A pilot who cannot walk will enter an indoor obstacle race for powered wheelchairs. The chair must carry him, facing forward, up and down a flight of steps, let him turn in tight places and take him through a closed door with a lever handle. Nobody may help during the run. We need a stair-climbing tracked wheelchair with a powered aid for working the door.

The floors are dry and clean. A helper beside the chair must be able to stop it, as must the pilot, without relying on software. A dead chair must be able to be pushed clear.

The maker is a small firm of machine builders that works to order for single customers. It builds one chair a year, cannot pay for moulds or press tools, and has two people for assembly.

| Need | Target or limit |
|---|---|
| Pilot | 80 kg |
| Chair without pilot | at most 140 kg |
| Steps | 170 mm rise, 280 mm going |
| Speed on the flat | at least 1.6 km/h |
| Turning | on the spot, on level floor |
| Width, door aid stowed | at most 820 mm, for 900 mm doorways |
| Top of seat cushion, for transfer | at most 560 mm above the floor |
| Footrest | 800 N, as the pilot gets in |
| Door aid | 1 kg held 600 mm out from its mounting |
| Electric system | 48 V, 2,000 W for driving and climbing |
| Use per charge | 25 minutes at full power |
| Cost, parts and labour | at most €60,000 |

**Design reasoning**

**What the steps ask**

1. **Loads.** The brief allows 140 + 80 = 220 kg. My first weight budget puts the chair at about 155 kg, so I size the drives for 235 kg, or 2,305 N. The steps rise at atan(170/280) = 31°, and their edges lie √(170² + 280²) = 328 mm apart.

2. **Four swinging tracks.** A long fixed track bridges the steps, but it scrubs in turns and drops hard at the top. A short body with front flippers only gives about 796 mm of contact, which can leave two edges under it. Four flippers, on hubs 400 mm apart and 401 mm long to the tip's centre, stretch out to 400 + 2 × 396 = 1,192 mm. At least three edges then lie under the chair, and the outermost two that carry it are 656 mm or more apart. With the tips off the floor it stands on its hubs, and turns easily.

3. **Swing range.** At 22° up, the underside of a tip is 127 + 150 − 62 = 215 mm above the floor, enough for a 170 mm riser. The flippers swing 65° up and 40° down. The controller ends the rise short of the side placards. With the front tips up, the chair may tip forward as the pilot gets in. On the level the controller therefore carries them just clear of the floor, raises them only at the foot of the steps and sets them down at each halt, so that even a dead chair can only settle on them; turns then need more room.

**Two drives through one hub**

4. **Concentric shafts.** A motor inside each flipper would need cables across a turning joint. Instead, a hollow steel sleeve drives the belt, and a 34 mm shaft through its 38 mm bore swings the flipper. All six track and swing motors stay in the chassis, and no wire enters a flipper.

5. **Track drive.** With a friction coefficient of 0.2 between belt and rails, climbing takes 2,305 × (0.519 + 0.2 × 0.855) = 1,590 N. That is 795 N × 0.113 m = 90 N m a side. A 600 W motor gives 1.91 N m at 3,000 rpm; a 40:1 gearbox and 16:28 chains make 1.91 × 70 × 0.88 = 118 N m. The gearbox alone would give 67 N m, too little. Turning on the four hubs, at a friction of 0.7, takes 0.7 × 2,305 × 0.2 / 0.566 × 0.127 = 72 N m a side. At the 290 N m peak one 08B chain pulls 290 / 0.0567 = 5.1 kN, against a breaking load near 18 kN.

6. **Swing drive.** Standing on four tips takes 2,305 / 4 × 0.401 = 231 N m a shaft. On two tips it is 433 N m at 220 kg, which I round to a load case of 440 N m, and 462 N m at 235 kg. A 164:1 cycloidal reducer rated at 245 N m, with a 612 N m peak, covers the second for short holds only. The first leaves 14 N m below the rating, which uneven tips can use up, so each tip's running load has to be worked out. A 16:80 belt ahead of it makes 820:1, so the motor's 2 N m brake holds with ample reserve. Two 600 W and four 200 W motors fill the 2,000 W.

7. **Torque path.** The shaft is 42CrMo4 with 30 mm hexagons at both ends. At 612 N m, even their inscribed circle sees only 16 × 612,000 / (π × 30³) = 115 MPa. Pressed aluminium 7075 flanges pass the torque on. Four 8 mm dowels on an 84 mm circle take 3.6 kN each into the outer plate; the screws only clamp. A bar outside the flippers ties the two shaft ends of a side together.

**Tracks without a mould**

8. **Belt.** The cost limit and the volume rule out a moulded track. I buy urethane timing belts, 76.2 mm wide, with lugs on their backs and a guide along the middle. Each hub pulley is two like halves that leave the guide's groove between them. HDPE rails back the belt where it crosses a step's edge.

9. **Flipper frame.** A 6 mm and an 8 mm plate of 6061 stand 82 mm apart. The tip wheel's carrier slides on ribs between them, a jack screw tensions the belt, and screws in slots lock it.

**Keeping the pilot over the tracks**

10. **Sliding seat.** A fixed seat would suit either the level or the steps. Size 15 guides on the chassis walls give 194 mm of travel, 3 mm short of the stops at each end, which moves the common centre of gravity by 80 / 235 × 194 = 66 mm from the pilot alone. Pilot, seat and arm, about 106 kg, push 540 N down the slope; the self-locking cylinder gives 1,500 N. Guides on the walls need no extra platform, and keep the cushion at 506 mm.

11. **Seat frame and footrest.** The frame is welded from 25 × 2 mm S355 tube. Two solid 20 mm bars of 7075 carry the footrest. With 800 N on the sole's middle, 396 mm ahead of the rails, each bar sees 400 × 396 / 785 = 202 MPa, against a yield near 500 MPa.

**Reaching the door**

12. **Arm.** Five bought actuators with drivers inside spare us the design of small gearboxes. Aluminium brackets, aluminium tubes and printed PA12 knuckles join them. The arm reaches 325 + 387 = about 710 mm from shoulder axis to hook. It rises behind the backrest and turns outward only, between hard stops, so it never stands over the pilot's head.

**Power, stopping and leads**

13. A 48 V, 25 Ah pack hangs behind the chassis. Only about 80% of its energy gets through drivers and motors, so 20 Ah would last 960 × 0.8 / 2,000 = 0.38 h, or 23 minutes, at full power. Each of the two stop buttons breaks two circuits: one holds the contactor and the drivers' torque release, the other feeds the six brakes. A lever on the front plate lifts the two track brakes. Three slack loops reach the sliding seat, and the arm's leads pass through its hollow joints.

**Making one chair**

- Chassis walls and end plates: milled from 10 mm plate. Both hub bores of an outer wall are cut in one set-up, and so are both reducer seats of an inner wall.
- Flipper plates: laser-cut, then milled for bores and carrier ways.
- Sleeves, shafts, housings and flanges: turned. Pulley teeth are milled from both faces to the middle, so their roots are round for the cutter.
- Belly pan, deck lids, battery box, back shell and footrest: laser-cut sheet, all but the lids bent. Open corners keep the bends simple.
- Arm knuckles, arm stand and hook: nylon powder, with metal limiters under the actuators' screws.
- Bought: motors, reducers, belts, chains, bearings, guides, actuators, cushions, and all electronics but the control board.

**Assembly and service**

1. Screw the bare chassis together with its hub bores in line, ream the dowel holes, mark the pairs and part them. Ream sleeves and pulley halves together too.
2. Fit swing drives and drivers to the inner walls; join these and the end plates on the belly pan.
3. Add track motors, then outer walls with hubs and idlers; lay the chains.
4. Wire from above; fit lids and battery.
5. Fit guides, cylinder, seat, back and arm.
6. Build each flipper on its hub, and slip the belt on before the outer pulley half. Ream flange and outer plate together, press in the dowels, then fit the side bars.

The belly pan comes off alone for chains and swing belts. The deck lids open the electrics.

**Check against the brief**

Three changes asked for below, a lighter chair, brakes in the arm and a hook that reaches past the toes and front tips, are not in the model that follows, and all hold up its release.

- Pilot, 80 kg: to be tested with ballast; in the seat's upper rails 400 N a side gives only 28 MPa.
- Chair, 140 kg: missed; about 157 kg estimated, to be weighed. With the pilot that is 237 kg, under 1% above what the drives are sized for. It must lose 17 kg and whatever the arm's brakes add; walls, shafts and seat frame weigh only about 28 kg together, so other parts must give too. How has to be worked out, and if it cannot be done we ask the buyer whether a heavier chair may race.
- Steps: drive torque met, 90 of 118 N m; balance to be tested with ballast. The rearmost edge may lie only 596 − 328 = 268 mm behind the middle, so the centre of gravity must first be worked out against it.
- Speed: met, 4.49 rad/s × 0.113 m = 0.51 m/s, or 1.8 km/h.
- Turning: torque met; balance on the hubs, and the room it takes with the front tips low, to be tested.
- Width: met, 739 mm over the side bars' end screws.
- Cushion: met, 506 mm.
- Footrest: to be tested. The bars hold, but the folded tray is unproved. With the front tips down, the chair stands on the floor out to 200 + 396 = 596 mm ahead of its middle, beyond the load at 140 + 396 = 536 mm with the seat as drawn, so this load does not tip it forward.
- Door aid: reach met, 710 mm against 600; the load missed, as the arm cannot hold it if power fails. With power it is to be tested: I estimate 15.5 N m at a shoulder rated at 16, but 0.16 kg more at the elbow, 325 mm out, uses up the rest; the braked shoulder must be rated to carry the braked elbow. Nor can it open a door that the chair faces: stretched forward, the hook ends 710 − 421 = about 290 mm ahead of the middle, the toes at 600 mm and the low front tips at 596 + 62 = 658 mm. A longer arm, with a stronger shoulder to carry it, or a mounting further forward is needed, and the way through the door has to be planned with it.
- Electric system: met, 48 V and 2,000 W; seat cylinder and arm come on top.
- Charge: not shown, and to be tested. At about 80% through motors and drivers, 1,200 × 0.8 / 2,000 = 0.48 h, or 29 minutes, for driving alone. Over 25 minutes 2,880 − 2,500 = 380 W remain for arm, seat, brakes and electronics, whose mean draw has to be added up.
- Stops and pushing: to be tested. The released motors still turn with their gearboxes, so the push this takes has to be worked out.
- Cost: not costed; parts and the two assemblers' hours must be priced before release. Bought belts, reducers and actuators, and one flipper design used four times, serve it.

I accept one weak spot: reamed pairs cannot be swapped. Another stays open: the chair may stand on two tips only briefly, and the reducers' maker must say how long, for the controller to keep to it. A third must go: the arm has no brakes, so it sinks if power fails or a stop button is pressed while it is unfolded. Its shoulder and elbow need actuators with spring-applied brakes, which add cost and weight. Brakes also tend to make actuators longer, so which ones to buy, and how brackets, rest fork and leads must change to suit, has to be worked out.

design.py (build123d, millimetres) builds the pieces and their assembly, and ends with product, the parts list, where each made piece names the folder of its shop programs. Its other words: bodies: what moves as one, the first standing still; joins: how the copies of a body hold; joints: a tree, each at 0 in the pose drawn; stops: copies that meet at the end of a range; couples: gears, screws, belts and cables; cables: drawn only; order: each copy with the way it comes from, and how far; show: about six seconds of the product at work; seat: steadied by a rider; carries: the load of its use; yearly: how many are made in a year; spec: the ratings, loads, sizes and flows of such a product; drives: what moves each axis; tools: tool points with their payload; tolerances: datums, sizes and fits that matter, by piece. Part 1 of 5:

FILE: design.py
"""Stair-climbing race wheelchair on four track flippers, with a sliding seat and a door arm. X forward, Y left, Z up."""

import functools
import math
from collections import defaultdict, namedtuple

from build123d import *


def sin(degrees):
    return math.sin(math.radians(degrees))


def cos(degrees):
    return math.cos(math.radians(degrees))


def polar(radius, degrees, centre=(0, 0)):
    return (centre[0] + radius * cos(degrees), centre[1] + radius * sin(degrees))


def tan(degrees):
    return math.tan(math.radians(degrees))


def bolt_circle(diameter, count, first=0, centre=(0, 0)):
    return [polar(diameter / 2, first + 360 * k / count, centre) for k in range(count)]


def grid(xs, ys):
    return [(x, y) for x in xs for y in ys]


def centre_distance(length, large, small):
    """Between two wheels of these pitch radii, under a belt of this length."""
    distance = length / 2
    for _ in range(40):
        taper = math.asin((large - small) / distance)
        distance = (length - math.pi * (large + small) - 2 * taper * (large - small)) / (2 * math.cos(taper))
    return distance


def wrap(wheels):
    """A chain's anticlockwise way round wheels of (centre, radius), negative for one that presses from outside: the angles at which it meets and leaves each."""
    leaves = []
    for (a, first), (b, second) in zip(wheels, [*wheels[1:], wheels[0]]):
        leaves.append(math.degrees(math.atan2(b[1] - a[1], b[0] - a[0]) - math.acos((first - second) / math.dist(a, b))))
    meets = [leaves[-1], *leaves[:-1]]
    return [(meet, meet + ((leave - meet) % 360 if radius > 0 else -((meet - leave) % 360))) for (_, radius), meet, leave in zip(wheels, meets, leaves)]


def straights(wheels):
    ends = [[polar(radius, angle, centre) for angle in angles] for (centre, radius), angles in zip(wheels, wrap(wheels))]
    return [(before[1], after[0]) for before, after in zip(ends, [*ends[1:], ends[0]])]


def wrap_length(wheels):
    return sum(radius * math.radians(leave - meet) for (_, radius), (meet, leave) in zip(wheels, wrap(wheels))) + sum(math.dist(*line) for line in straights(wheels))


# ---- Fasteners: ISO coarse pitch, clearance hole, hexagon key, heads and nuts
PITCH = {3: 0.5, 4: 0.7, 5: 0.8, 6: 1, 8: 1.25, 12: 1.75}
CLEAR = {3: 3.4, 4: 4.5, 5: 5.5, 6: 6.6, 8: 9, 12: 13}
KEY = {3: 2.5, 4: 3, 5: 4, 6: 5, 8: 6}
CAP_HEAD = {3: 5.5, 4: 7, 5: 8.5, 6: 10, 8: 13}
BUTTON_HEAD = {4: 7.6, 5: 9.5, 6: 10.5, 8: 14}
HEX_HEAD = {12: (18, 7.5)}
NUT = {4: (7, 3.2), 5: (8, 4.7), 6: (10, 5.2), 8: (13, 6.8)}
WASHERS = {"Washer M12": (13, 24, 2.5), "Thick washer M8": (8.4, 23, 4), "Washer M5": (5.3, 10, 1), "Wide washer M6": (6.4, 18, 1.6), "End washer M6": (6.6, 28, 3)}
LEAD_IN, SLIP, PRESS, SQUEEZE = 0.5, 0.04, 0.02, 0.5  # chamfer at fitting ends; play of a pilot, off the shaft; interference in metal and in rubber
EDGE_BREAK = 0.3  # on the cut edges of large pieces that a hand meets; small pieces are tumbled
DOWEL_L = 16  # ISO 2338 m6 pins in H7 holes, half their length in each piece; those of the swing drive are pressed into a hole from an undersize reamer
DIAMOND_LAND, DIAMOND_W, DIAMOND_PLAY = 3, 6.6, 0.02  # the head of a diamond pin: its two lands, its width between the reliefs, its play in an H7 hole

# ---- Track: ISO 5296 H belt, 76.2 wide, with a lug over every second tooth and a guide along its middle
BELT_PITCH, BELT_TEETH, BELT_W = 12.7, 104, 76.2
BELT_LAND, TOOTH_H, TOOTH_BASE, TOOTH_TIP = 0.69, 2.29, 6.12, 4.45
BELT_BACK, LUG_H, LUG_BASE, LUG_TIP = 4.8, 9, 18, 8
VEE_W, VEE_H, VEE_FLANK, VEE_PLAY = 13, 6.5, 20, 0.4  # K13 guide on the toothed side, and its play at each flank
HUB_TEETH, TIP_TEETH = 56, 24
HUB_R, TIP_R = (teeth * BELT_PITCH / (2 * math.pi) for teeth in (HUB_TEETH, TIP_TEETH))
FLIPPER_L = centre_distance(BELT_TEETH * BELT_PITCH, HUB_R, TIP_R)
TAPER = math.degrees(math.asin((HUB_R - TIP_R) / FLIPPER_L))
HUB_X, HUB_Z = 200, 127
RISE = {"front": 22, "rear": -4}
SWING_UP, SWING_DOWN = 65, 40  # the controller ends the rise short of the placards
LUG_PHASE = -90 - RISE["rear"]

# ---- Stations along a hub axis, from the chair's middle outward
SWING_PULLEY_Y, SWING_PULLEY_W = 36, 20
INNER_WALL_Y, OUTER_WALL_Y, WALL_T = 60, 208, 10
REDUCER_Y = INNER_WALL_Y + WALL_T
REDUCER_FLANGE_T, REDUCER_FACE_Y = 22, 122
SHAFT_Y, SLEEVE_Y, SPROCKET_Y, SPROCKET_W = 118, 146, 152, 26
HOUSING_Y, HOUSING_END = 183, 243
MAIN_BEARING = (55, 80, 13)  # 6911
MAIN_BEARING_Y = (186, 224.5)
SHAFT_BEARING = (35, 62, 14)  # 6007
TIP_BEARING = (15, 35, 11)  # 6202
BAR_BEARING = (20, 32, 7)  # 6804
INNER_PLATE_Y, INNER_PLATE_T, FLIPPER_GAP, OUTER_PLATE_T = 236, 6, 82, 8
GAP_Y = INNER_PLATE_Y + INNER_PLATE_T
TRACK_Y = GAP_Y + FLIPPER_GAP / 2
OUTER_PLATE_Y = GAP_Y + FLIPPER_GAP
FLANGE_Y = OUTER_PLATE_Y + OUTER_PLATE_T
SLEEVE_END = 279
END_FLOAT = 0.5  # the reducer alone locates the swing shaft lengthwise; its bearing and the pivot bush float
SHAFT_BEARING_Y = SLEEVE_END - END_FLOAT - SHAFT_BEARING[2]
BAR_Y, BAR_T, BAR_H = 351, 10, 46
BAR_FACE = BAR_Y + BAR_T

# ---- Hub: all but the outer flange and the pulley's rim
HOUSING_D, HOUSING_FLANGE_D, HOUSING_FLANGE_T, HOUSING_LIP_D = 94, 126, 8, 73
HOUSING_BOLTS = bolt_circle(112, 6, 30)
BUSH_D, BUSH_FLANGE_D, BUSH_FLANGE_T, BUSH_PLAY = 100, 106, 2, 0.2
SLEEVE_BORE, SLEEVE_SHOULDER_D, SLEEVE_HEAD_D, SLEEVE_FLANGE_D, SLEEVE_FLANGE_T = 38, 62, 70, 92, 9
SLEEVE_BOLTS, SLEEVE_DOWELS = bolt_circle(78, 6), bolt_circle(78, 2, 90)
SLEEVE_KEY, SLEEVE_KEY_DEPTH, KEYWAY_R = (16, 7, 25), 4.7, 4.5  # DIN 6885-3 flat key, form B: width, height, length
CLIPS = {"55": (55, 52, 2), "35": (35, 33, 1.5), "80": (80, 83.5, 2.5), "35 for bore": (35, 37, 1.5)}  # DIN 471 and 472: seat, groove, thickness
CLIP_PLAY = 0.1
HEX_AF, HEX_PRESS, SHAFT_D, JOURNAL_D = 30, 0.03, 34, 15
FLANGE_D, FLANGE_T, FLANGE_BOSS_D, FLANGE_BOSS_H, PILOT_D, PILOT_H = 104, 8, 52, 7, 50, 5
FLANGE_BOLTS, FLANGE_DOWELS = bolt_circle(84, 8, 22.5), bolt_circle(84, 4)  # the dowels carry the torque
OUTPUT_PINS = FLANGE_DOWELS[::2]  # at the reducer two of these holes take diamond pins
FLANGE_LUG, FLANGE_LUG_SINK = (46, 16, 10), 6.5
CAP_Y, CAP_D, CAP_T, CAP_STEP_D = FLANGE_Y + FLANGE_T + FLANGE_BOSS_H, 44, 3, 23
PULLEY_W, PULLEY_RIM_D, PULLEY_BORE, PULLEY_WEB = 78, 204, 56, 6  # two like halves, each with this web
PULLEY_R = HUB_R - BELT_LAND
GROOVE_W, GROOVE_DEPTH, GROOVE_FLANK, GROOVE_R = 7, 3.2, 20, 2.1  # round roots for the cutter
PULLEY_WINDOW_D, PULLEY_WINDOWS = 44, bolt_circle(148, 6, 30)

# ---- Flipper: X toward the tip, Y up
PLATE_LOWER, PLATE_UPPER, PLATE_TOP, PLATE_BACK_R, PLATE_END, PLATE_HEEL = 101, 96, 86, 92, 360, -25
PLATE_NOTCH_R = 54
PLATE_WINDOWS = [((153, 22), (46, 42)), ((216, -5), (32, 20)), ((224, 38), (20, 13))]
PLATE_SLIT, PLATE_SLIT_W = ((312, -14), (360, -14)), 6
RAIL_LINE, RAIL_MIDDLE, RAIL_L, RAIL_BACK, RAIL_FLOOR, RAIL_LIP, RAIL_NOSE_R = 87, 220, 250, 10, 23, 3, 12
SPACER_PITCH, SPACER_BAR_D = 70, 12
SPACER_RUN = [RAIL_MIDDLE + SPACER_PITCH * (k - 1.5) for k in range(4)]
LEDGE_RUN = [SPACER_RUN[0] - SPACER_PITCH, *SPACER_RUN]
LEDGE_L, LEDGE_W, LEDGE_H, LEDGE_T = 320, 20, 10, 2
CARRIER_BACK, CARRIER_L, CARRIER_H, TONGUE_W = 126, 60, 28, 24
BOSS_R, BOSS_W, BOSS_LIP_D, TIP_SPAN = 23, 57, 30, 50  # the span is over both bearings
RIB_W, RIB_PLAY, WAY_DEPTH, WAY_R = 14, 0.06, 2.5, 5  # a rib on each side of the carrier runs in a way in the plate
SHOULDER_RELIEF = 0.3  # only the rib seats, under the locking screws; the shoulders beside it stand clear of the plate
CARRIER_SCREWS, TAKE_UP, LOCK_SLOT_W = (-109, -85), 6, 6.1
JACK_X, JACK_POST_W, JACK_SCREW_L = 252, 20, 40  # turned with a ball-ended key through the large window
TIP_WHEEL_R = TIP_R - BELT_LAND - TOOTH_H
TIP_FLANGE_D, TIP_FLANGE_T, TIP_FACE, TIP_RECESS_D, TIP_RECESS, TIP_NOSE_D = 100, 6, 45, 78, 6, 20
TIP_HOLE_D, TIP_HOLES, TIP_AXLE_L, TIP_CUP_D = 16, bolt_circle(48, 6, 30), 66, 72


def run(along, out, side):
    """A point beside the upper (1) or lower (-1) run of the belt: along it from the hub, and out from the hub's centre."""
    return (along * cos(TAPER) + out * sin(TAPER), side * (out * cos(TAPER) - along * sin(TAPER)))


SPACERS = [run(along, RAIL_LINE, side) for side in (1, -1) for along in SPACER_RUN]
CARRIER_LOCKS = [(FLIPPER_L + x, 0) for x in CARRIER_SCREWS]

# ---- Swing drive: 200 W servo, HTD 5M belt 16:80, cycloidal reducer 164:1
REDUCER_RATIO, REDUCER_PILOT_D, REDUCER_D, REDUCER_BODY_D, REDUCER_SHAFT_D = 164, 96, 145, 116, 14
REDUCER_BOLTS, REDUCER_DOWELS = bolt_circle(131, 6, 22), bolt_circle(131, 2, 112)
HTD_PITCH, HTD_TEETH, HTD_LAND, HTD_W, SWING_TEETH = 5, 100, 0.57, 15, (80, 16)
SWING_R = [teeth * HTD_PITCH / (2 * math.pi) for teeth in SWING_TEETH]
SWING_CENTRES, SWING_MOTOR_ANGLE = centre_distance(HTD_TEETH * HTD_PITCH, *SWING_R), 58
SWING_MOTORS = {end: (end * (HUB_X - SWING_CENTRES * cos(SWING_MOTOR_ANGLE)), HUB_Z + SWING_CENTRES * sin(SWING_MOTOR_ANGLE)) for end in (1, -1)}
SERVO_W, SERVO_L, SERVO_FLANGE_T, SERVO_PILOT_D, SERVO_SHAFT_D, SERVO_BOLTS = 60, 110, 7, 50, 11, bolt_circle(70, 4, 45)
SERVO_SHIFT, SWING_HUB = 3, (36, 10)  # the motor shifts in slots to tension its belt; the large pulley's hub
ENCODER_D, ENCODER_GAP, HEAD_Y = 112, 0.8, 127

# ---- Track drive: 600 W motor, planetary gearbox 40:1, ISO 606 08B chains 16:28
CHAIN_PITCH, CHAIN_H, CHAIN_INSIDE, CHAIN_PLATES, ROLLER_D, SPROCKET_T = 12.7, 11.8, 7.75, 3.1, 8.51, 7.2
CHAIN_TEETH, CHAIN_LINKS = (28, 16), {1: 46, -1: 62}
CHAIN_R = [CHAIN_PITCH / (2 * sin(180 / teeth)) for teeth in CHAIN_TEETH]
CHAIN_PLANES = {1: SPROCKET_Y + 4, -1: SPROCKET_Y + SPROCKET_W - 4}
DRIVE_AT = (51.5, 106)
DRIVE_PLATE_Y, DRIVE_PLATE_T, DRIVE_PLATE = 124, 10, (104, 98)
DRIVE_D, DRIVE_L, DRIVE_PILOT_D, DRIVE_SHAFT_D, DRIVE_BOLTS = 80, 245, 60, 20, bolt_circle(70, 4, 45)
DRIVE_POSTS, DRIVE_POST_D = grid((-42, 42), (-35, 35)), 20
IDLER_X, IDLER_D, IDLER_Y, IDLER_PLAY = {1: 112, -1: -40}, 30, (146, 184), 0.2  # each chain has its own idler, pushed down a slot in the outer wall
CHAIN_WEAR, IDLER_TOP, IDLER_NEW = 0.02, 180, 175  # the slot takes up this much wear; its top; where the idler just bears on a new chain
STUD_D, STUD_JOURNAL_D, STUD_FOOT_D, STUD_FOOT_T = 23, 18, 36, 6


def chain_wheels(end, height):
    hub, idler, drive = ((end * HUB_X, HUB_Z), CHAIN_R[0]), ((IDLER_X[end], height), -(IDLER_D + CHAIN_H) / 2), (DRIVE_AT, CHAIN_R[1])
    return [hub, idler, drive][::end]


def worn_idler_height(end):
    """Where the idler takes up all the slack of a chain at its wear limit."""
    low, high = DRIVE_AT[1], IDLER_NEW
    for _ in range(30):
        middle = (low + high) / 2
        low, high = (middle, high) if wrap_length(chain_wheels(end, middle)) > CHAIN_LINKS[end] * CHAIN_PITCH * (1 + CHAIN_WEAR) else (low, middle)
    return low


IDLERS = {end: (x, IDLER_NEW) for end, x in IDLER_X.items()}

# ---- Chassis: the walls are drawn with X along the chair and Y above the floor
BELLY_Z, BELLY_T, BELLY_END, BELLY_RAMP, DECK_Z, DECK_T, WALL_TOP = 49, 3, 234, 66, 270, 2, 278
END_X, OUTER_WALL_END = 274, 290
END_MIDDLE = END_X + WALL_T / 2
END_BOTTOM = BELLY_Z + END_X + WALL_T - BELLY_END
OUTER_MIDDLE, INNER_MIDDLE = OUTER_WALL_Y + WALL_T / 2, INNER_WALL_Y + WALL_T / 2
END_SCREWS_Z, INNER_SCREWS_Z, WALL_DOWELS_Z, BELLY_SCREWS_X = (120, 185, 250), (165, 250), (135, 215), (-130, 0, 130)
DECK_SEAM, DECK_EDGE, DECK_SCREW_X, DECK_SCREW_Y = 0.5, 204.5, 100, 150  # four lids, which lift out between the rails
CABLE_PORTS, POWER_PORT_D, POWER_BUSH_BORE = grid((-84, 84), [238]), 30, 22
SWING_DRIVER, SWING_DRIVER_AT = (90, 56, 24), (226, 236)
TRACK_DRIVER, TRACK_DRIVER_AT = (130, 72, 30), (0, 212)
DRIVER_EAR, PLUG_IN, PLUG_DEPTH = 5, 9, 4
READ_HEAD = (50, 14, END_X - HUB_X - ENCODER_D / 2 - ENCODER_GAP)
UNITS = {"Contactor": ((-70, 225), (60, 50, 48)), "Brake chopper": ((-70, 225), (60, 50, 48)), "Fuse block": ((45, 235), (100, 64, 36))}  # inside the outer walls
BAY_UNITS, LANE_Z, BAY_CLIP_X = {"right": ("Contactor", "Fuse block"), "left": ("Brake chopper", "Fuse block")}, 220, 200  # the main leads run along the wall at this height
UNIT_SCREWS = {name: grid((x + 10 - size[0] / 2, x - 10 + size[0] / 2), [LANE_Z]) for name, ((x, _), size) in UNITS.items()}
CABLE_CLIPS, CLIP_T = {"Large clip": 17, "Small clip": 10}, 1.5
CLIP_REACH = {name: bore / 2 + CLIP_T + 5 for name, bore in CABLE_CLIPS.items()}
RELEASE, RELEASE_AT, RELEASE_LEVER, RELEASE_TURN = (70, 40, 24), (-45, 210), (52, 14, 12), 90  # the freewheel lever on the front plate
BOWDEN_PORT, BOWDEN_PORT_D, CYLINDER_PORT = (-80, 185), 12, (40, 236)
BATTERY, BATTERY_Z, BOX_T, BOX_FLANGE, BOX_ROOF = (96, 210, 221), 112, 3, 24, 8
BATTERY_PAD, ROOF_PAD = (100, 150, 4), (70, 110, BOX_ROOF)  # the roof's pad holds the pack down, clear of the handle's screws
BOX_SCREWS, KEYHOLE_D, KEYHOLE_L = grid((-123, 123), (130, 192, 254)), 10, 11  # the box hangs on its two upper screws while the others are out
HANDLE, HANDLE_BOLTS = (170, 24, 8), [(-70, 0), (70, 0)]
BATTERY_PLUG, BATTERY_PLUG_D, BATTERY_PLUG_L, BATTERY_LOOP_X = (70, 314), 30, 8, -485
ISOLATOR_Y, ISOLATOR_BOLTS, GLAND_Z, GLAND_H = 180, [(0, -44), (0, 44)], -19, 44
PLACARD_L, PLACARD_T, PLACARD_BOTTOM, PLACARD_TOP, PLACARD_R, PLACARD_EDGE = 282, 1.5, 98, WALL_TOP - 1, 50, 236
PLACARD_ANGLE, PLACARD_ANGLE_T, PLACARD_ANGLE_L, PLACARD_SCREWS, PLACARD_SCREW_IN = 40, 4, 100, (-35, 35), 29

# ---- Seat slide: size 15 profile rails, 60 mm hole pitch, carriages with M4 x 5 on 26 x 26
GUIDE_L, GUIDE_W, GUIDE_HOLES = 520, 15, [60 * k for k in range(-4, 5)]
CARRIAGE, CARRIAGE_TOP, CARRIAGE_X, CARRIAGE_BOLTS = (62, 34, 24), WALL_TOP + 28, (-150, 108), grid((-13, 13), (-13, 13))
SLIDE = (-GUIDE_L / 2 - CARRIAGE_X[0] + CARRIAGE[0] / 2, GUIDE_L / 2 - CARRIAGE_X[1] - CARRIAGE[0] / 2)
STOP, RAIL_CAP = (14, 22, 20), (7.5, 1.1)
RISER, RISER_OUT, RISER_BOLTS, RISER_SINK = (60, 60, 20), 17, [(-18, 32), (18, 32)], 8.5
BASE_Z, BASE_T, BASE_X, BASE_STRIP, BASE_BAR = CARRIAGE_TOP + RISER[2], 6, (-350, 140), 60, 40
CYLINDER_SHUT, CYLINDER_D, CYLINDER_ROD_D, CYLINDER_MOTOR_L, EYE_W = 340, 38, 22, 150, 18
PIN_Z = (DECK_Z + DECK_T + BASE_Z) / 2
ANCHOR_T, ANCHOR_Z, ANCHOR_FORK_Z, ANCHOR_BOLTS_Z, ANCHOR_SINK = 24, (190, 311), 283, (205, 255), 8.5  # on the front plate's face
ANCHOR_X = END_X + WALL_T + ANCHOR_T / 2
ROD_EYE_X = ANCHOR_X - CYLINDER_SHUT - SLIDE[1]
CLEVIS, CLEVIS_BASE_T, CLEVIS_FORK_W, CLEVIS_BOLTS = (24, 68, 38), 7, 32, [(0, -26), (0, 26)]

# ---- Seat frame: tube 25 x 2, drawn with X along the chair and Y above the floor
TUBE_D, TUBE_WALL, INNER_TUBE_D, COPE_LAND = 25, 2, 20, 5
FOOT = (60, 56, 8)
LOWER_Z = BASE_Z + BASE_T + FOOT[2] + TUBE_D / 2
UPPER_Z = LOWER_Z + 65
LOWER_X, POST_X, POST_ANGLE, POST_L, STRUT_X, STRUT_ANGLE, STRUT_L, STUB_L = (-295, 140), -218, 110, 360, -78, 40, 140, 120
UPPER_X = [x + (UPPER_Z - LOWER_Z) * cos(angle) / sin(angle) for x, angle in ((POST_X, POST_ANGLE), (STRUT_X, STRUT_ANGLE))]
CROSS_X, PROP_X, SEAT_BOLT_Y, PLUG_H = (-195, -80), 60, 130, 5
LINER_D, LINER_WALL, LINER_HOLE = 10, 1.5, 10.1  # welded across a tube where a bolt would crush it, and dressed flush
POST_BOLTS, STRUT_BOLT, CLAMP_BOLT_X, LEG_BOLTS_X = (135, 300), 125, -48, (108, 298)
BRACE_W, BRACE_T, BRACE_TOP, BRACE_FOOT = 42, 3, 290, -25
SEAT_X, SEAT_W, SEAT_BOARD_T, SEAT_BOARD_SINK, CUSHION_T = (-215, 175), 390, 12, (20, 5.5), 60
SEAT_Z = UPPER_Z + TUBE_D / 2
LEG_BAR_X, LEG_X, LEG_KNEE_X, LEG_DROP, LEG_L, LEG_BEND_R, COLLAR_X = (30, 318), 280, 350, 50, 175, 50, 198
FOOT_BOLTS, FOOTREST_T, FOOTREST_R, SOLE_L, SOLE_RISE, HEEL_H, TOE_LIP = (65, 145), 3, 4, 145, 30, 60, 28
HEEL_AHEAD, CHEEK_BACK, CHEEK_H, CHEEK_TOE_H = 14, 28, 128, 60  # the heel stands ahead of the tubes' nuts; the cheeks keep the feet out of the front flippers
STRAP_W, STRAP_T, STRAP_BOLT, STRAP_TOP = 40, 1.5, (80, 40), 100
STALK, POD_SPIGOT_L = (45, 312), 35
HEAD_D, HEAD_SOCKET, HEAD_ARM, HEAD_REACH = 32, 36, (24, 16), (104, 56)
DISPLAY, DISPLAY_TILT, DISPLAY_BOLTS = (112, 62, 14), 48, [(-16, 0), (16, 0)]
STICK_X, STICK_Z, STICK_END, STICK_BEND_R, STICK_BOLTS_X, JOYSTICK = -14, (408, 562), 150, 60, (92, 136), (84, 56, 36)
CLAMP, CLAMP_AT, STICK_PIN_Z, STICK_SET_Z = (90, 50, 30), (-15, 424), 420, 440
POD_D, POD_AT, POD_H, BUTTON_HOLE_D, PANEL_T = 52, (46, 56, -20), 44, 22.4, 3  # 22 mm panel button
LAP_BELT_W, LAP_BELT_REACH, LAP_BELT_ANGLE, LAP_BELT_T = 48, 195, 55, 1.5

# ---- Back: X up along the backrest, Y to the right, Z forward
BACK_AT, BACK_LEAN, SHELL_X, SHELL_DEPTH, SHELL_T = (-324, 454), 24, (-15, 420), 92, 4
SHELL_HALF = OUTER_MIDDLE - TUBE_D / 2
PAD, PAD_GAP, PAD_BOLTS = (400, 368, 75), 3, grid((60, 280), (-130, 130))
SHROUD_X, SHROUD_W, SHROUD_DEPTH, SHROUD_T, SHROUD_R, SHROUD_DROOP = (-15, 315), 330, 130, 2, 6, 22
SHROUD_SCREWS = grid((25, 150, 275), (-183, 183))
LID_FLANGE, LID_SCREWS, LID_BUTTON, LID_PORT, LID_PORT_D = 26, [(332, -140), (332, 0), (332, 140)], (-100, -105), (-95, 120), 16
BOARD, BOARD_AT, BOARD_POST_H, BOARD_HOLES = (120, 90, 1.6), (170, -50), 6, grid((-55, 55), (-40, 40))
BOARD_PLUGS = {"chassis": (-48, 2), "pilot's stop": (-48, 25), "joystick": (-50, -22), "display": (-28, -37), "helper's stop": (48, 25), "supply": (48, 11), "computer": (48, -24)}
BACK_UNITS = {"Arm computer": ((170, 70), 0, (120, 80, 34)), "Converter": ((274, 66), 90, (100, 60, 30)), "Arm converter": ((274, -51), 90, (130, 60, 38))}  # place, turn and size
BACK_CLIPS = {"Large clip": (10, -120), "Small clip": (10, 120)}  # grip the leads at the shroud's mouth
REST_AT, REST_FOOT, REST_BOLTS, REST_D, REST_L, REST_LEAN = (366, -3), (32, 50, 31), [(0, -17), (0, 17)], 12, 222, 13
REST_SEAT, REST_SLEEVE = (-6, 0, 13), (15, 40, 85)  # the sleeve: diameter, from, to
FORK_AT, FORK_L, FORK_WALL, FORK_PRONG, FORK_PLAY = 56, 22, 6, 18, 0.5  # from the elbow along the forearm

# ---- Arm
SERVO_R, SERVO_TAIL, SERVO_HUB_D, SERVO_BORE, ARM_BOLTS = 36.5, 73.5, 52, 15, bolt_circle(40, 4, 45)
LARGE_H, SMALL_H = 45, 31
ARM_AT = (-421, -255, 870)
STAND_DEPTH, STAND_WALL, STAND_DECK, STAND_PORT_Y, STAND_TILT = 110, 10, 14, -55, 8
STAND_REAR = [(-98, -22), (-68, -18), (-59, -160), (-89, -164)]
STAND_FRONT = [(20, -8), (44, -6), (86, -140), (62, -143)]
STAND_BOLTS = grid((286, 394), (32, 68))
STAND_BAR_D, STAND_BAR_Z, STAND_BARS = 24, 95, {"Top bar": ((-95, -44), 130), "Bottom bar": ((-88, -147), 158)}
BRACKETS = {"Shoulder bracket": (36, 70, 8), "Wrist bracket": (44, 44, 4)}  # to the upright's face, to the next axis, thickness
BRACKET_W, BRACKET_END = 60, 26
BASE_SWING, STOP_LUG_R, STOP_LUG_D, STOP_FINGER_T = (-5, 100), 48, 14, 6  # the base turns only outward, away from the pilot
STOP_LUG_ANGLE = 180 - math.degrees(math.asin((BRACKET_W + STOP_LUG_D) / 2 / STOP_LUG_R)) + BASE_SWING[0]
STOP_FINGER_ANGLE = STOP_LUG_ANGLE - math.degrees(math.asin(STOP_LUG_D / STOP_LUG_R)) - BASE_SWING[1]
FOREARM_REST_AT, FOREARM_REST_W, RUBBER_FOOT = 90, 18, (10, 3)  # from the elbow along the forearm
ARM_TUBE_D, ARM_TUBE_WALL, UPPER_ARM_L, UPPER_ARM_DIP, FOREARM_L, FOREARM_RISE = 32, 1.2, 325, 4, 255, 27
KNUCKLE_D, KNUCKLE_H, SOCKET_D, SOCKET, SOCKET_BOLT = 62, 42, 40, (28, 68), 52
LIMITER_D, LIMITER_L, LIMITER_FLANGE = 7, 10, (10, 1)  # carries a screw's force through nylon
WRIST_OFFSET, WRIST_DROP, WRIST_CAP_H, WRIST_CAP_R, WRIST_WALL = 40, 24, 28, 15, 3
HOOK_D, HOOK_BASE, HOOK_REACH, HOOK_FINGER, HOOK_T = 58, 20, 100, 64, 16

# ---- Cable ties, round a tube and the leads beside it
TIES = {"Rail tie": (TUBE_D, 9), "Stalk tie": (INNER_TUBE_D, 5), "Arm tie": (ARM_TUBE_D, 6)}
RAIL_TIES_X, RAIL_TIE_ANGLE, STALK_TIE, ARM_TIE = (-260, -110, -10), 15, 235, 116


def on_back(x, z):
    """A point of the chair's side view, as along and out of the back shell."""
    dx, dz = x - BACK_AT[0], z - BACK_AT[1]
    return (dz * cos(BACK_LEAN) - dx * sin(BACK_LEAN), dx * cos(BACK_LEAN) + dz * sin(BACK_LEAN))


def off_back(along, out):
    return (BACK_AT[0] - along * sin(BACK_LEAN) + out * cos(BACK_LEAN), BACK_AT[1] + along * cos(BACK_LEAN) + out * sin(BACK_LEAN))


POST_BOLTS_AT = [polar(along, POST_ANGLE, (POST_X, LOWER_Z)) for along in POST_BOLTS]
STRUT_BOLT_AT = polar(STRUT_BOLT, STRUT_ANGLE, (STRUT_X, LOWER_Z))

# ---- Features that many pieces share
UP, DOWN = (0, 0, 1), (0, 0, -1)
BASE = (Align.CENTER, Align.CENTER, Align.MIN)
Holes = namedtuple("Holes", "points along d depth kind")  # kind: plain or tapped (through), reamed (through), socket (blind, plain), blind (tapped) or dowel (blind, reamed)


def holes(points, z, d, depth, kind="plain", along=DOWN):
    return Holes([(x, y, z) for x, y in points], along, d, depth, kind)


def shifted(points, by):
    return [(x + by[0], y + by[1]) for x, y in points]


def rod(d, low, high, at=(0, 0), mode=Mode.ADD):
    with Locations((*at, low)):
        Cylinder(d / 2, high - low, align=BASE, mode=mode)


def dowel_holes(points, z, d, along=DOWN):
    return holes(points, z, d, DOWEL_L / 2 + 1, "dowel", along)


def drill(table):
    """Cuts rows of holes; threads are at their major diameter, and a blind one's core runs four pitches deeper."""
    for row in table:
        with Locations(*[Plane(point, z_dir=row.along) for point in row.points]):
            Cylinder(row.d / 2, row.depth, align=BASE, mode=Mode.SUBTRACT)
            if row.kind == "blind":
                Cylinder((row.d - PITCH[row.d]) / 2, row.depth + 4 * PITCH[row.d], align=BASE, mode=Mode.SUBTRACT)


def lead_ins(points, z, d):
    """Chamfers the mouths of bores that open upward at z."""
    with Locations(*[(x, y, z - LEAD_IN) for x, y in points]):
        Cone(d / 2, d / 2 + LEAD_IN, LEAD_IN, align=BASE, mode=Mode.SUBTRACT)


def slot(centre, travel, width, rotation=0):
    with BuildSketch() as sketch, Locations(centre):
        SlotCenterToCenter(travel, width, rotation)
    return sketch.sketch


def rounded(corners, plane=Plane.XY):
    """A polygon through (x, y) or (x, y, corner radius)."""
    with BuildSketch(plane) as sketch:
        Polygon(*[corner[:2] for corner in corners], align=None)
        for x, y, radius in (corner for corner in corners if len(corner) > 2):
            fillet(sketch.vertices().sort_by_distance((x, y, 0))[0], radius)
    return sketch.sketch


def folded(path, thickness, radius, plane):
    """The section of a sheet that lies to the left of path, bent at this inner radius."""
    ways = [(Vector(b) - Vector(a)).normalized() for a, b in zip(path, path[1:])]
    near, far = [], []
    for point, before, after in zip(path, [ways[0], *ways], [*ways, ways[-1]]):
        middle, turn = (before + after) / (1 + before.dot(after)), before.cross(after).Z
        radii = [(), ()] if abs(turn) < 1e-6 else [(radius + thickness,), (radius,)][:: 1 if turn > 0 else -1]
        near.append((*point, *radii[0]))
        far.append((point[0] - thickness * middle.Y, point[1] + thickness * middle.X, *radii[1]))
    return rounded(near + far[::-1], plane)


def edges_broken(sheet, thickness):
    """A folded sheet with a small chamfer all along its outline, on both faces."""
    with BuildPart() as part:
        add(sheet)
        cuts = part.faces().filter_by(lambda face: 2 * face.area < thickness * face.outer_wire().length)
        rim = cuts.edges()
        chamfer([edge for face in part.faces() - cuts for edge in face.outer_wire().edges() if edge in rim], EDGE_BREAK)
    return part.part


def profile(corners, zero=0):
    """A turned section as (radius, z), from corners (diameter, z) or (diameter, z, chamfer)."""
    points = [Vector(corner[0] / 2, corner[1] - zero) for corner in corners]
    out = []
    for k, (point, corner) in enumerate(zip(points, corners)):
        neighbours = (points[k - 1], points[(k + 1) % len(points)])
        out += [point + (other - point).normalized() * corner[2] for other in neighbours] if len(corner) > 2 else [point]
    return [(point.X, point.Y) for point in out]


def ring_profile(inside, outside, length):
    return profile([(inside, 0, LEAD_IN), (outside, 0, LEAD_IN), (outside, length, LEAD_IN), (inside, length, LEAD_IN)])


def bar_profile(d, length):
    return profile([(0, 0), (d, 0, LEAD_IN), (d, length, LEAD_IN), (0, length)])


def end_threads(length, d, depth):
    return [holes([(0, 0)], length, d, depth, "blind"), holes([(0, 0)], 0, d, depth, "blind", UP)]


def turned(section, table=()):
    with BuildPart() as part:
        revolve(rounded(section, Plane.XZ), Axis.Z)
        drill(table)
    return part.part


def block(size, table, centre=(0, 0), corner=3):
    with BuildPart() as part:
        with BuildSketch(), Locations(centre):
            RectangleRounded(*size[:2], corner)
        extrude(amount=size[2])
        drill(table)
    return part.part


def loop(large, small, distance):
    """The area inside a belt round two wheels, the large one at the origin."""
    taper = math.degrees(math.asin((large - small) / distance))
    a, b = [polar(large, s * (90 - taper)) for s in (1, -1)], [polar(small, s * (90 - taper), (distance, 0)) for s in (1, -1)]
    with BuildSketch() as sketch:
        with BuildLine():
            ThreePointArc(a[0], (-large, 0), a[1])
            Line(a[1], b[1])
            ThreePointArc(b[1], (distance + small, 0), b[0])
            Line(b[0], a[0])
        make_face()
    return sketch.sketch


def along_loop(large, small, distance, count, first):
    """Even places on that belt's pitch line, X outward; the first lies on the large wheel at this angle."""
    taper = math.degrees(math.asin((large - small) / distance))
    wrap, straight, tip = math.radians(180 + 2 * taper) * large, distance * cos(taper), math.radians(180 - 2 * taper) * small
    length, places = wrap + tip + 2 * straight, []
    for k in range(count):
        s = (math.radians((first - 90 + taper) % 360) * large + k * length / count) % length
        if s < wrap:
            angle = 90 - taper + math.degrees(s / large)
            point = polar(large, angle)
        elif s < wrap + straight:
            angle = taper - 90
            point = polar(s - wrap, taper, polar(large, angle))
        elif s < wrap + straight + tip:
            angle = taper - 90 + math.degrees((s - wrap - straight) / small)
            point = polar(small, angle, (distance, 0))
        else:
            angle = 90 - taper
            point = polar(length - s, -taper, polar(large, angle))
        places.append(Location(point, angle))
    return places


# ================= Hubs =================
WALL_FACE = OUTER_WALL_Y + WALL_T
MAIN_CLIP_Y = MAIN_BEARING_Y[1] + MAIN_BEARING[2]
BUSH_STOP = INNER_PLATE_Y - BUSH_FLANGE_T - END_FLOAT
HOUSING_GROOVE = (MAIN_CLIP_Y, MAIN_CLIP_Y + CLIPS["80"][2] + CLIP_PLAY)
HOUSING = profile([
    (HOUSING_LIP_D, HOUSING_Y, LEAD_IN), (HOUSING_D - SLIP, HOUSING_Y, 1), (HOUSING_D - SLIP, WALL_FACE), (HOUSING_FLANGE_D, WALL_FACE, LEAD_IN),
    (HOUSING_FLANGE_D, WALL_FACE + HOUSING_FLANGE_T, LEAD_IN), (BUSH_D, WALL_FACE + HOUSING_FLANGE_T), (BUSH_D, BUSH_STOP), (HOUSING_D - BUSH_PLAY, BUSH_STOP), (HOUSING_D - BUSH_PLAY, HOUSING_END, 1),
    (MAIN_BEARING[1], HOUSING_END, LEAD_IN), (MAIN_BEARING[1], HOUSING_GROOVE[1]), (CLIPS["80"][1], HOUSING_GROOVE[1]), (CLIPS["80"][1], HOUSING_GROOVE[0]),
    (MAIN_BEARING[1], HOUSING_GROOVE[0]), (MAIN_BEARING[1], MAIN_BEARING_Y[0]), (HOUSING_LIP_D, MAIN_BEARING_Y[0])], WALL_FACE)
HOUSING_HOLES = [holes(HOUSING_BOLTS, HOUSING_FLANGE_T, CLEAR[6], HOUSING_FLANGE_T)]


def make_bearing_housing():
    return turned(HOUSING, HOUSING_HOLES)


BEARING_SPACER = ring_profile(HOUSING_LIP_D, MAIN_BEARING[1] - 0.2, MAIN_BEARING_Y[1] - MAIN_BEARING_Y[0] - MAIN_BEARING[2])
SLEEVE_SPACER = ring_profile(MAIN_BEARING[0] + 0.2, SLEEVE_SHOULDER_D, MAIN_BEARING_Y[1] - MAIN_BEARING_Y[0] - MAIN_BEARING[2])
SPROCKET_SPACER = ring_profile(MAIN_BEARING[0] + 0.2, SLEEVE_SHOULDER_D, MAIN_BEARING_Y[0] - SPROCKET_Y - SPROCKET_W)


def make_bearing_spacer():
    return turned(BEARING_SPACER)


def make_sleeve_spacer():
    return turned(SLEEVE_SPACER)


def make_sprocket_spacer():
    return turned(SPROCKET_SPACER)


SLEEVE_GROOVE = (SPROCKET_Y - CLIPS["55"][2] - CLIP_PLAY, SPROCKET_Y)
SLEEVE_L, SLEEVE_RELIEF_D, SLEEVE_RELIEF_L = SLEEVE_END - SLEEVE_Y, PULLEY_BORE, 5
SLEEVE_SEAT_Y = SHAFT_BEARING_Y - END_FLOAT
SLEEVE = profile([
    (SLEEVE_BORE, SLEEVE_Y), (MAIN_BEARING[0], SLEEVE_Y, 1), (MAIN_BEARING[0], SLEEVE_GROOVE[0]), (CLIPS["55"][1], SLEEVE_GROOVE[0]), (CLIPS["55"][1], SLEEVE_GROOVE[1]),
    (MAIN_BEARING[0], SLEEVE_GROOVE[1]), (MAIN_BEARING[0], MAIN_CLIP_Y), (SLEEVE_SHOULDER_D, MAIN_CLIP_Y), (SLEEVE_SHOULDER_D, HOUSING_END + 3), (SLEEVE_HEAD_D, HOUSING_END + 3, 1),
    (SLEEVE_HEAD_D, SLEEVE_END - SLEEVE_FLANGE_T), (SLEEVE_FLANGE_D - SLIP, SLEEVE_END - SLEEVE_FLANGE_T, LEAD_IN), (SLEEVE_FLANGE_D - SLIP, SLEEVE_END, LEAD_IN),
    (SHAFT_BEARING[1], SLEEVE_END, LEAD_IN), (SHAFT_BEARING[1], SLEEVE_SEAT_Y), (SLEEVE_RELIEF_D, SLEEVE_SEAT_Y), (SLEEVE_RELIEF_D, SLEEVE_SEAT_Y - SLEEVE_RELIEF_L),
    (SLEEVE_BORE, SLEEVE_SEAT_Y - SLEEVE_RELIEF_L)], SLEEVE_Y)
SLEEVE_HOLES = [holes(SLEEVE_BOLTS, SLEEVE_L, 6, SLEEVE_FLANGE_T, "tapped"), holes(SLEEVE_DOWELS, SLEEVE_L, 6, SLEEVE_FLANGE_T, "reamed")]
KEY_FLOOR, KEY_MIDDLE = MAIN_BEARING[0] / 2 - SLEEVE_KEY_DEPTH, SPROCKET_Y + SPROCKET_W / 2 - SLEEVE_Y


def sleeve_keyway():
    """Open to the sleeve's end; the key lies between the circlip and the spacer."""
    end = KEY_MIDDLE + SLEEVE_KEY[2] / 2 + KEYWAY_R
    with BuildSketch(Plane.YZ.offset(KEY_FLOOR)) as sketch, Locations((0, end / 2 - KEYWAY_R)):
        RectangleRounded(SLEEVE_KEY[0], end + 2 * KEYWAY_R, KEYWAY_R)
    return sketch.sketch


def make_drive_sleeve():
    with BuildPart() as part:
        revolve(rounded(SLEEVE, Plane.XZ), Axis.Z)
        drill(SLEEVE_HOLES)
        extrude(sleeve_keyway(), SLEEVE_KEY[1], (1, 0, 0), mode=Mode.SUBTRACT)
    return part.part


SHAFT_CLIPS = (SHAFT_BEARING_Y - CLIPS["35"][2], SHAFT_BEARING_Y + SHAFT_BEARING[2])
SHAFT_GROOVES = [(SHAFT_CLIPS[0] - CLIP_PLAY, SHAFT_BEARING_Y), (SHAFT_CLIPS[1], SHAFT_CLIPS[1] + CLIPS["35"][2] + CLIP_PLAY)]
SEAT_Y, HEX_START, HEX_END, SHAFT_L = (SHAFT_BEARING_Y - 5, SLEEVE_END + 6), FLANGE_Y - PILOT_H, CAP_Y - 0.5, BAR_FACE - 1 - SHAFT_Y


def clip_groove(size, low, high):
    seat, groove, _ = CLIPS[size]
    return [(seat, low), (groove, low), (groove, high), (seat, high)]


SHAFT = profile([
    (0, SHAFT_Y), (SHAFT_D, SHAFT_Y, 2.5), (SHAFT_D, SEAT_Y[0] - 2), (SHAFT_BEARING[0], SEAT_Y[0]), *clip_groove("35", *SHAFT_GROOVES[0]), *clip_groove("35", *SHAFT_GROOVES[1]),
    (SHAFT_BEARING[0], SEAT_Y[1]), (SHAFT_D, SEAT_Y[1] + 2), (SHAFT_D, HEX_END, 2.5), (JOURNAL_D - SLIP, HEX_END), (JOURNAL_D - SLIP, SHAFT_Y + SHAFT_L, LEAD_IN), (0, SHAFT_Y + SHAFT_L)], SHAFT_Y)
SHAFT_HEXAGONS = [(0, REDUCER_FACE_Y + FLANGE_T + FLANGE_BOSS_H - SHAFT_Y), (HEX_START - SHAFT_Y, HEX_END - SHAFT_Y)]
SHAFT_HOLES = [holes([(0, 0)], SHAFT_L, 8, 20, "blind")]


def shaft_hexagon():
    with BuildSketch() as sketch:
        RegularPolygon((HEX_AF + HEX_PRESS) / 2, 6, major_radius=False)
    return sketch.sketch


def make_swing_shaft():
    flats = shaft_hexagon()
    with BuildPart() as part:
        revolve(rounded(SHAFT, Plane.XZ), Axis.Z)
        for low, high in SHAFT_HEXAGONS:
            with BuildSketch(Plane.XY.offset(low)):
                Circle(SHAFT_D)
                add(flats, mode=Mode.SUBTRACT)
            extrude(amount=high - low, mode=Mode.SUBTRACT)
        drill(SHAFT_HOLES)
    return part.part


FLANGE = profile([
    (0, -PILOT_H), (PILOT_D - SLIP, -PILOT_H, LEAD_IN), (PILOT_D - SLIP, 0), (FLANGE_D, 0, LEAD_IN), (FLANGE_D, FLANGE_T, 1), (FLANGE_BOSS_D + 8, FLANGE_T),
    (FLANGE_BOSS_D, FLANGE_T + 4), (FLANGE_BOSS_D, FLANGE_T + FLANGE_BOSS_H, 1), (0, FLANGE_T + FLANGE_BOSS_H)])
FLANGE_HOLES = [holes(FLANGE_BOLTS, FLANGE_T, CLEAR[6], FLANGE_T), holes(FLANGE_DOWELS, FLANGE_T, 8 - PRESS, FLANGE_T, "reamed")]


def make_hub_flange():
    with BuildPart() as part:
        revolve(rounded(FLANGE, Plane.XZ), Axis.Z)
        with BuildSketch():
            RegularPolygon(HEX_AF / 2, 6, major_radius=False)
        extrude(amount=FLANGE_T + FLANGE_BOSS_H, both=True, mode=Mode.SUBTRACT)
        drill(FLANGE_HOLES)
    return part.part


FLANGE_LUG_AT = (0, FLANGE_BOLTS[1][1])
FLANGE_LUG_BOLTS = shifted(FLANGE_BOLTS[1:3], (0, -FLANGE_LUG_AT[1]))
FLANGE_LUG_HOLES = [holes(FLANGE_LUG_BOLTS, FLANGE_LUG[2], CLEAR[6], FLANGE_LUG[2]), holes(FLANGE_LUG_BOLTS, FLANGE_LUG[2], CAP_HEAD[6] + 1, FLANGE_LUG_SINK, "socket")]


def make_flange_lug():
    return block(FLANGE_LUG, FLANGE_LUG_HOLES, corner=7)


BAR_BEARING_Y = BAR_FACE - BAR_BEARING[2]
CAP = profile([
    (JOURNAL_D, CAP_Y, LEAD_IN), (CAP_D, CAP_Y, LEAD_IN), (CAP_D, CAP_Y + CAP_T, LEAD_IN), (CAP_STEP_D, CAP_Y + CAP_T), (CAP_STEP_D, BAR_BEARING_Y),
    (BAR_BEARING[0], BAR_BEARING_Y), (BAR_BEARING[0], BAR_FACE - 0.5, LEAD_IN), (JOURNAL_D, BAR_FACE - 0.5)], CAP_Y)


def make_hub_cap():
    return turned(CAP)


PULLEY_HALF, PULLEY_SEAT, VEE_FLOOR = PULLEY_W / 2, TRACK_Y - SLEEVE_END, PULLEY_R - VEE_H - 1
VEE_MOUTH = VEE_W / 2 + VEE_PLAY
VEE_ROOT = VEE_MOUTH - (PULLEY_R - VEE_FLOOR) * tan(VEE_FLANK)
PULLEY = profile([
    (PULLEY_BORE, 0, LEAD_IN), (2 * VEE_FLOOR, 0), (2 * VEE_FLOOR, VEE_ROOT), (2 * PULLEY_R, VEE_MOUTH), (2 * PULLEY_R, PULLEY_HALF), (PULLEY_RIM_D, PULLEY_HALF, 1),
    (PULLEY_RIM_D, PULLEY_WEB, 3), (SLEEVE_FLANGE_D, PULLEY_WEB, LEAD_IN), (SLEEVE_FLANGE_D, PULLEY_SEAT), (PULLEY_BORE, PULLEY_SEAT)])
PULLEY_HOLES = [holes(SLEEVE_BOLTS, PULLEY_SEAT, CLEAR[6], PULLEY_SEAT)]
PULLEY_DOWEL_HOLES = [holes(SLEEVE_DOWELS, PULLEY_SEAT, 6, PULLEY_SEAT, "reamed")]  # through the sleeve and both halves, with their teeth in line


def pulley_groove(beyond=1):
    """One tooth gap on the X axis, drawn on past the rim."""
    lean = tan(GROOVE_FLANK)
    mouth, root = GROOVE_W / 2 + beyond * lean, GROOVE_W / 2 - GROOVE_DEPTH * lean
    return rounded([(PULLEY_R + beyond, mouth), (PULLEY_R - GROOVE_DEPTH, root, GROOVE_R), (PULLEY_R - GROOVE_DEPTH, -root, GROOVE_R), (PULLEY_R + beyond, -mouth)])


def make_hub_pulley():
    """One of two halves, which meet at z = 0 and leave the groove for the belt's guide between them."""
    groove = pulley_groove()
    with BuildPart() as part:
        revolve(rounded(PULLEY, Plane.XZ), Axis.Z)
        with BuildSketch():
            with PolarLocations(0, HUB_TEETH):
                add(groove)
            with Locations(*PULLEY_WINDOWS):
                Circle(PULLEY_WINDOW_D / 2)
        extrude(amount=PULLEY_HALF, mode=Mode.SUBTRACT)
        drill(PULLEY_HOLES + PULLEY_DOWEL_HOLES)
    return part.part


BUSH = profile([
    (HOUSING_D, -BUSH_FLANGE_T, LEAD_IN), (BUSH_FLANGE_D, -BUSH_FLANGE_T), (BUSH_FLANGE_D, 0), (BUSH_D - 2 * SLIP, 0), (BUSH_D - 2 * SLIP, INNER_PLATE_T, LEAD_IN), (HOUSING_D, INNER_PLATE_T)])


def make_pivot_bush():
    """Floats between the housing and the inner plate, with its flange caught between them"""
    return turned(BUSH)


BAR_SEATS, BAR_SEAT_D, BAR_LIP_D = [(-HUB_X, 0), (HUB_X, 0)], BAR_BEARING[1] - PRESS, 28


def make_side_bar():
    with BuildPart() as part:
        with BuildSketch():
            RectangleRounded(2 * HUB_X + BAR_H, BAR_H, 18)
        extrude(amount=BAR_T)
        drill([holes(BAR_SEATS, BAR_T, BAR_LIP_D, BAR_T), holes(BAR_SEATS, BAR_T, BAR_SEAT_D, BAR_BEARING[2])])
        lead_ins(BAR_SEATS, BAR_T, BAR_SEAT_D)
    return part.part


# ================= Flippers =================
def plate_outline():
    """Both side plates: a taper that follows the belt, cut flat over the hub and notched round the tip wheel."""
    edge = lambda x, out, side: (x, side * (out - x * sin(TAPER)) / cos(TAPER))
    shoulder = ((PLATE_UPPER - PLATE_TOP * cos(TAPER)) / sin(TAPER), PLATE_TOP)
    crown, haunch = (-math.sqrt(PLATE_BACK_R**2 - PLATE_TOP**2), PLATE_TOP), polar(PLATE_BACK_R, 215)
    with BuildSketch() as sketch:
        with BuildLine():
            Polyline(haunch, edge(PLATE_HEEL, PLATE_LOWER, -1), edge(PLATE_END, PLATE_LOWER, -1), edge(PLATE_END, PLATE_UPPER, 1), shoulder, crown)
            ThreePointArc(crown, (-PLATE_BACK_R, 0), haunch)
        make_face()
        fillet(sketch.vertices().sort_by(Axis.Y)[0], 25)
        with Locations((FLIPPER_L - TAKE_UP / 2, 0)):
            Circle(PLATE_NOTCH_R, mode=Mode.SUBTRACT)
        with Locations((Vector(PLATE_SLIT[0]) + Vector(PLATE_SLIT[1])) / 2):
            SlotOverall(PLATE_SLIT[1][0] - PLATE_SLIT[0][0], PLATE_SLIT_W, mode=Mode.SUBTRACT)
        for centre, size in PLATE_WINDOWS:
            with Locations(centre):
                RectangleRounded(*size, 2, mode=Mode.SUBTRACT)
        for centre in CARRIER_LOCKS:
            add(slot(centre, TAKE_UP, LOCK_SLOT_W), mode=Mode.SUBTRACT)
    return sketch.sketch


def plate_holes(thickness):
    return [holes(SPACERS, thickness, CLEAR[5], thickness), holes([(JACK_X, 0)], thickness, CLEAR[6], thickness)]


INNER_PLATE_HOLES = plate_holes(INNER_PLATE_T)
OUTER_PLATE_HOLES = [
    *plate_holes(OUTER_PLATE_T),
    holes(FLANGE_BOLTS, OUTER_PLATE_T, 6, OUTER_PLATE_T, "tapped"),
    holes([run(LEDGE_RUN[0], RAIL_LINE, -1)], OUTER_PLATE_T, 5, OUTER_PLATE_T, "tapped")]

OUTER_PLATE_DOWEL_HOLES = [holes(FLANGE_DOWELS, OUTER_PLATE_T, 8 - PRESS, OUTER_PLATE_T, "reamed")]
PLATES = {  # thickness, bore, holes, and those that are reamed through the hub flange at assembly
    "Inner plate": (INNER_PLATE_T, BUSH_D, INNER_PLATE_HOLES, []),
    "Outer plate": (OUTER_PLATE_T, PILOT_D, OUTER_PLATE_HOLES, OUTER_PLATE_DOWEL_HOLES)}


def carrier_way():
    """Open to the notch round the tip wheel."""
    start, end = FLIPPER_L - CARRIER_BACK - TAKE_UP / 2 - WAY_R, PLATE_END
    with BuildSketch() as sketch, Locations(((start + end) / 2, 0)):
        RectangleRounded(end - start, RIB_W, WAY_R)
    return sketch.sketch


def side_plate(name, mirrored=False):
    """The carrier's way lies in the upper face, or in the lower one of the other hand."""
    thickness, bore, table, pins = PLATES[name]
    with BuildPart() as part:
        extrude(plate_outline(), thickness, UP)
        rod(bore, 0, thickness, mode=Mode.SUBTRACT)
        extrude(Pos(Z=thickness) * carrier_way(), WAY_DEPTH, DOWN, mode=Mode.SUBTRACT)
        drill(table + pins)
        if mirrored:
            mirror(about=Plane.XY.offset(thickness / 2), mode=Mode.REPLACE)
    return part.part


def make_outer_plate():
    return side_plate("Outer plate")


def make_mirrored_outer_plate():
    return side_plate("Outer plate", mirrored=True)


def make_inner_plate():
    return side_plate("Inner plate")


def make_mirrored_inner_plate():
    return side_plate("Inner plate", mirrored=True)


SPACER, SPACER_HOLES = bar_profile(SPACER_BAR_D, FLIPPER_GAP), end_threads(FLIPPER_GAP, 5, 13)


def make_plate_spacer():
    return turned(SPACER, SPACER_HOLES)


RAIL_W, RAIL_TOP, RAIL_CHANNEL_W = FLIPPER_GAP - 0.2, RAIL_FLOOR + RAIL_LIP, BELT_W + 0.8
RAIL_GROOVE_W, RAIL_GROOVE_FLOOR = 12, RAIL_FLOOR + TOOTH_H - VEE_H - 1
RAIL_OUTLINE = [(-RAIL_L / 2, -RAIL_BACK), (RAIL_L / 2, -RAIL_BACK), (RAIL_L / 2, RAIL_TOP, RAIL_NOSE_R), (-RAIL_L / 2, RAIL_TOP, RAIL_NOSE_R)]
RAIL_HOLES = [holes([(along - RAIL_MIDDLE, 0) for along in SPACER_RUN], RAIL_W / 2, SPACER_BAR_D + 0.5, RAIL_W)]


def make_belt_rail():
    """Carries the belt over a step's edge; the belt's guide runs in its groove"""
    with BuildPart() as part:
        extrude(rounded(RAIL_OUTLINE), RAIL_W / 2, both=True)
        with Locations((0, RAIL_TOP, 0)):
            Box(RAIL_L, 2 * RAIL_LIP, RAIL_CHANNEL_W, mode=Mode.SUBTRACT)
            Box(RAIL_L, 2 * (RAIL_TOP - RAIL_GROOVE_FLOOR), RAIL_GROOVE_W, mode=Mode.SUBTRACT)
        drill(RAIL_HOLES)
    return part.part


def angle_bar(length, width, height, thickness, table):
    """Stock angle along X, its heel on that axis and its legs toward +Y and +Z."""
    with BuildPart() as part:
        with BuildSketch(Plane.YZ):
            Polygon((0, 0), (width, 0), (width, thickness), (thickness, thickness), (thickness, height), (0, height), align=None)
        extrude(amount=length / 2, both=True)
        drill(table)
    return part.part


LEDGE_HOLES = [holes([(along - LEDGE_RUN[2], PLATE_LOWER - RAIL_LINE) for along in LEDGE_RUN], LEDGE_T, CLEAR[5], LEDGE_T)]


def make_plate_ledge():
    return angle_bar(LEDGE_L, LEDGE_W, LEDGE_H, LEDGE_T, LEDGE_HOLES)


CARRIER_GROOVE = (TIP_SPAN / 2, TIP_SPAN / 2 + CLIPS["35 for bore"][2] + CLIP_PLAY)
CARRIER_W, CARRIER_SHOULDERS = FLIPPER_GAP + 2 * WAY_DEPTH, FLIPPER_GAP - 2 * SHOULDER_RELIEF
CARRIER_HOLES = [holes([(x, 0) for x in CARRIER_SCREWS], -way * CARRIER_W / 2, 6, 15, "blind", (0, 0, way)) for way in (-1, 1)]


def carrier_outline():
    with BuildSketch() as sketch:
        Rectangle(CARRIER_BACK, CARRIER_H, align=(Align.MAX, Align.CENTER))
        Circle(BOSS_R)
        fillet(sketch.vertices().filter_by_position(Axis.X, -BOSS_R, -1), 12)
    return sketch.sketch


def make_tip_carrier():
    """Slides on its ribs to tension the belt; its tongue runs between the two tip wheels and its boss reaches into them"""
    with BuildPart() as part:
        extrude(carrier_outline(), TONGUE_W / 2, both=True)
        Cylinder(BOSS_R, BOSS_W)
        with Locations((CARRIER_L / 2 - CARRIER_BACK, 0)):
            Box(CARRIER_L, CARRIER_H, CARRIER_SHOULDERS)
            Box(CARRIER_L, RIB_W - RIB_PLAY, CARRIER_W)
        rod(BOSS_LIP_D, -BOSS_W, BOSS_W, mode=Mode.SUBTRACT)
        rod(TIP_BEARING[1], -TIP_SPAN / 2, BOSS_W, mode=Mode.SUBTRACT)
        rod(CLIPS["35 for bore"][1], *CARRIER_GROOVE, mode=Mode.SUBTRACT)
        lead_ins([(0, 0)], BOSS_W / 2, TIP_BEARING[1])
        drill(CARRIER_HOLES)
    return part.part


TIP_SPACER = ring_profile(TIP_BEARING[0] + 0.2, TIP_NOSE_D, TIP_SPAN - 2 * TIP_BEARING[2])


def make_tip_spacer():
    return turned(TIP_SPACER)


JACK_POST_HOLES = [*end_threads(FLIPPER_GAP, 6, 13), Holes([(JACK_POST_W / 2, 0, FLIPPER_GAP / 2)], (-1, 0, 0), 8, JACK_POST_W, "tapped")]


def make_jack_post():
    with BuildPart() as part:
        Box(JACK_POST_W, JACK_POST_W, FLIPPER_GAP, align=BASE)
        drill(JACK_POST_HOLES)
    return part.part


TIP_BACK, TIP_WEB, TIP_FLOOR, TIP_BORE_END = TONGUE_W / 2 + 1.5, BOSS_W / 2 + 1.5, TIP_FACE - TIP_RECESS, TIP_AXLE_L / 2 + 1
TIP_WHEEL = profile([
    (TIP_BEARING[0], TIP_SPAN / 2, LEAD_IN), (TIP_NOSE_D, TIP_SPAN / 2), (TIP_NOSE_D, TIP_WEB), (TIP_CUP_D, TIP_WEB), (TIP_CUP_D, TIP_BACK), (2 * TIP_WHEEL_R, TIP_BACK, 1),
    (2 * TIP_WHEEL_R, TIP_FACE - TIP_FLANGE_T), (TIP_FLANGE_D, TIP_FACE - TIP_FLANGE_T, 1), (TIP_FLANGE_D, TIP_FACE, 1.5), (TIP_RECESS_D, TIP_FACE), (TIP_RECESS_D - 2 * TIP_RECESS, TIP_FLOOR),
    (CLEAR[8], TIP_FLOOR), (CLEAR[8], TIP_BORE_END), (TIP_BEARING[0], TIP_BORE_END)])
TIP_WHEEL_HOLES = [holes(TIP_HOLES, TIP_FLOOR, TIP_HOLE_D, TIP_FLOOR - TIP_WEB)]


def make_tip_wheel():
    return turned(TIP_WHEEL, TIP_WHEEL_HOLES)


TIP_AXLE, TIP_AXLE_HOLES = bar_profile(TIP_BEARING[0], TIP_AXLE_L), end_threads(TIP_AXLE_L, 8, 17)


def make_tip_axle():
    return turned(TIP_AXLE, TIP_AXLE_HOLES)


# ================= Chassis =================
HUBS = [(-HUB_X, HUB_Z), (HUB_X, HUB_Z)]
STOP_X = GUIDE_L / 2 + STOP[0] / 2
PLACARD_ANGLE_Z = PLACARD_TOP - PLACARD_SCREW_IN
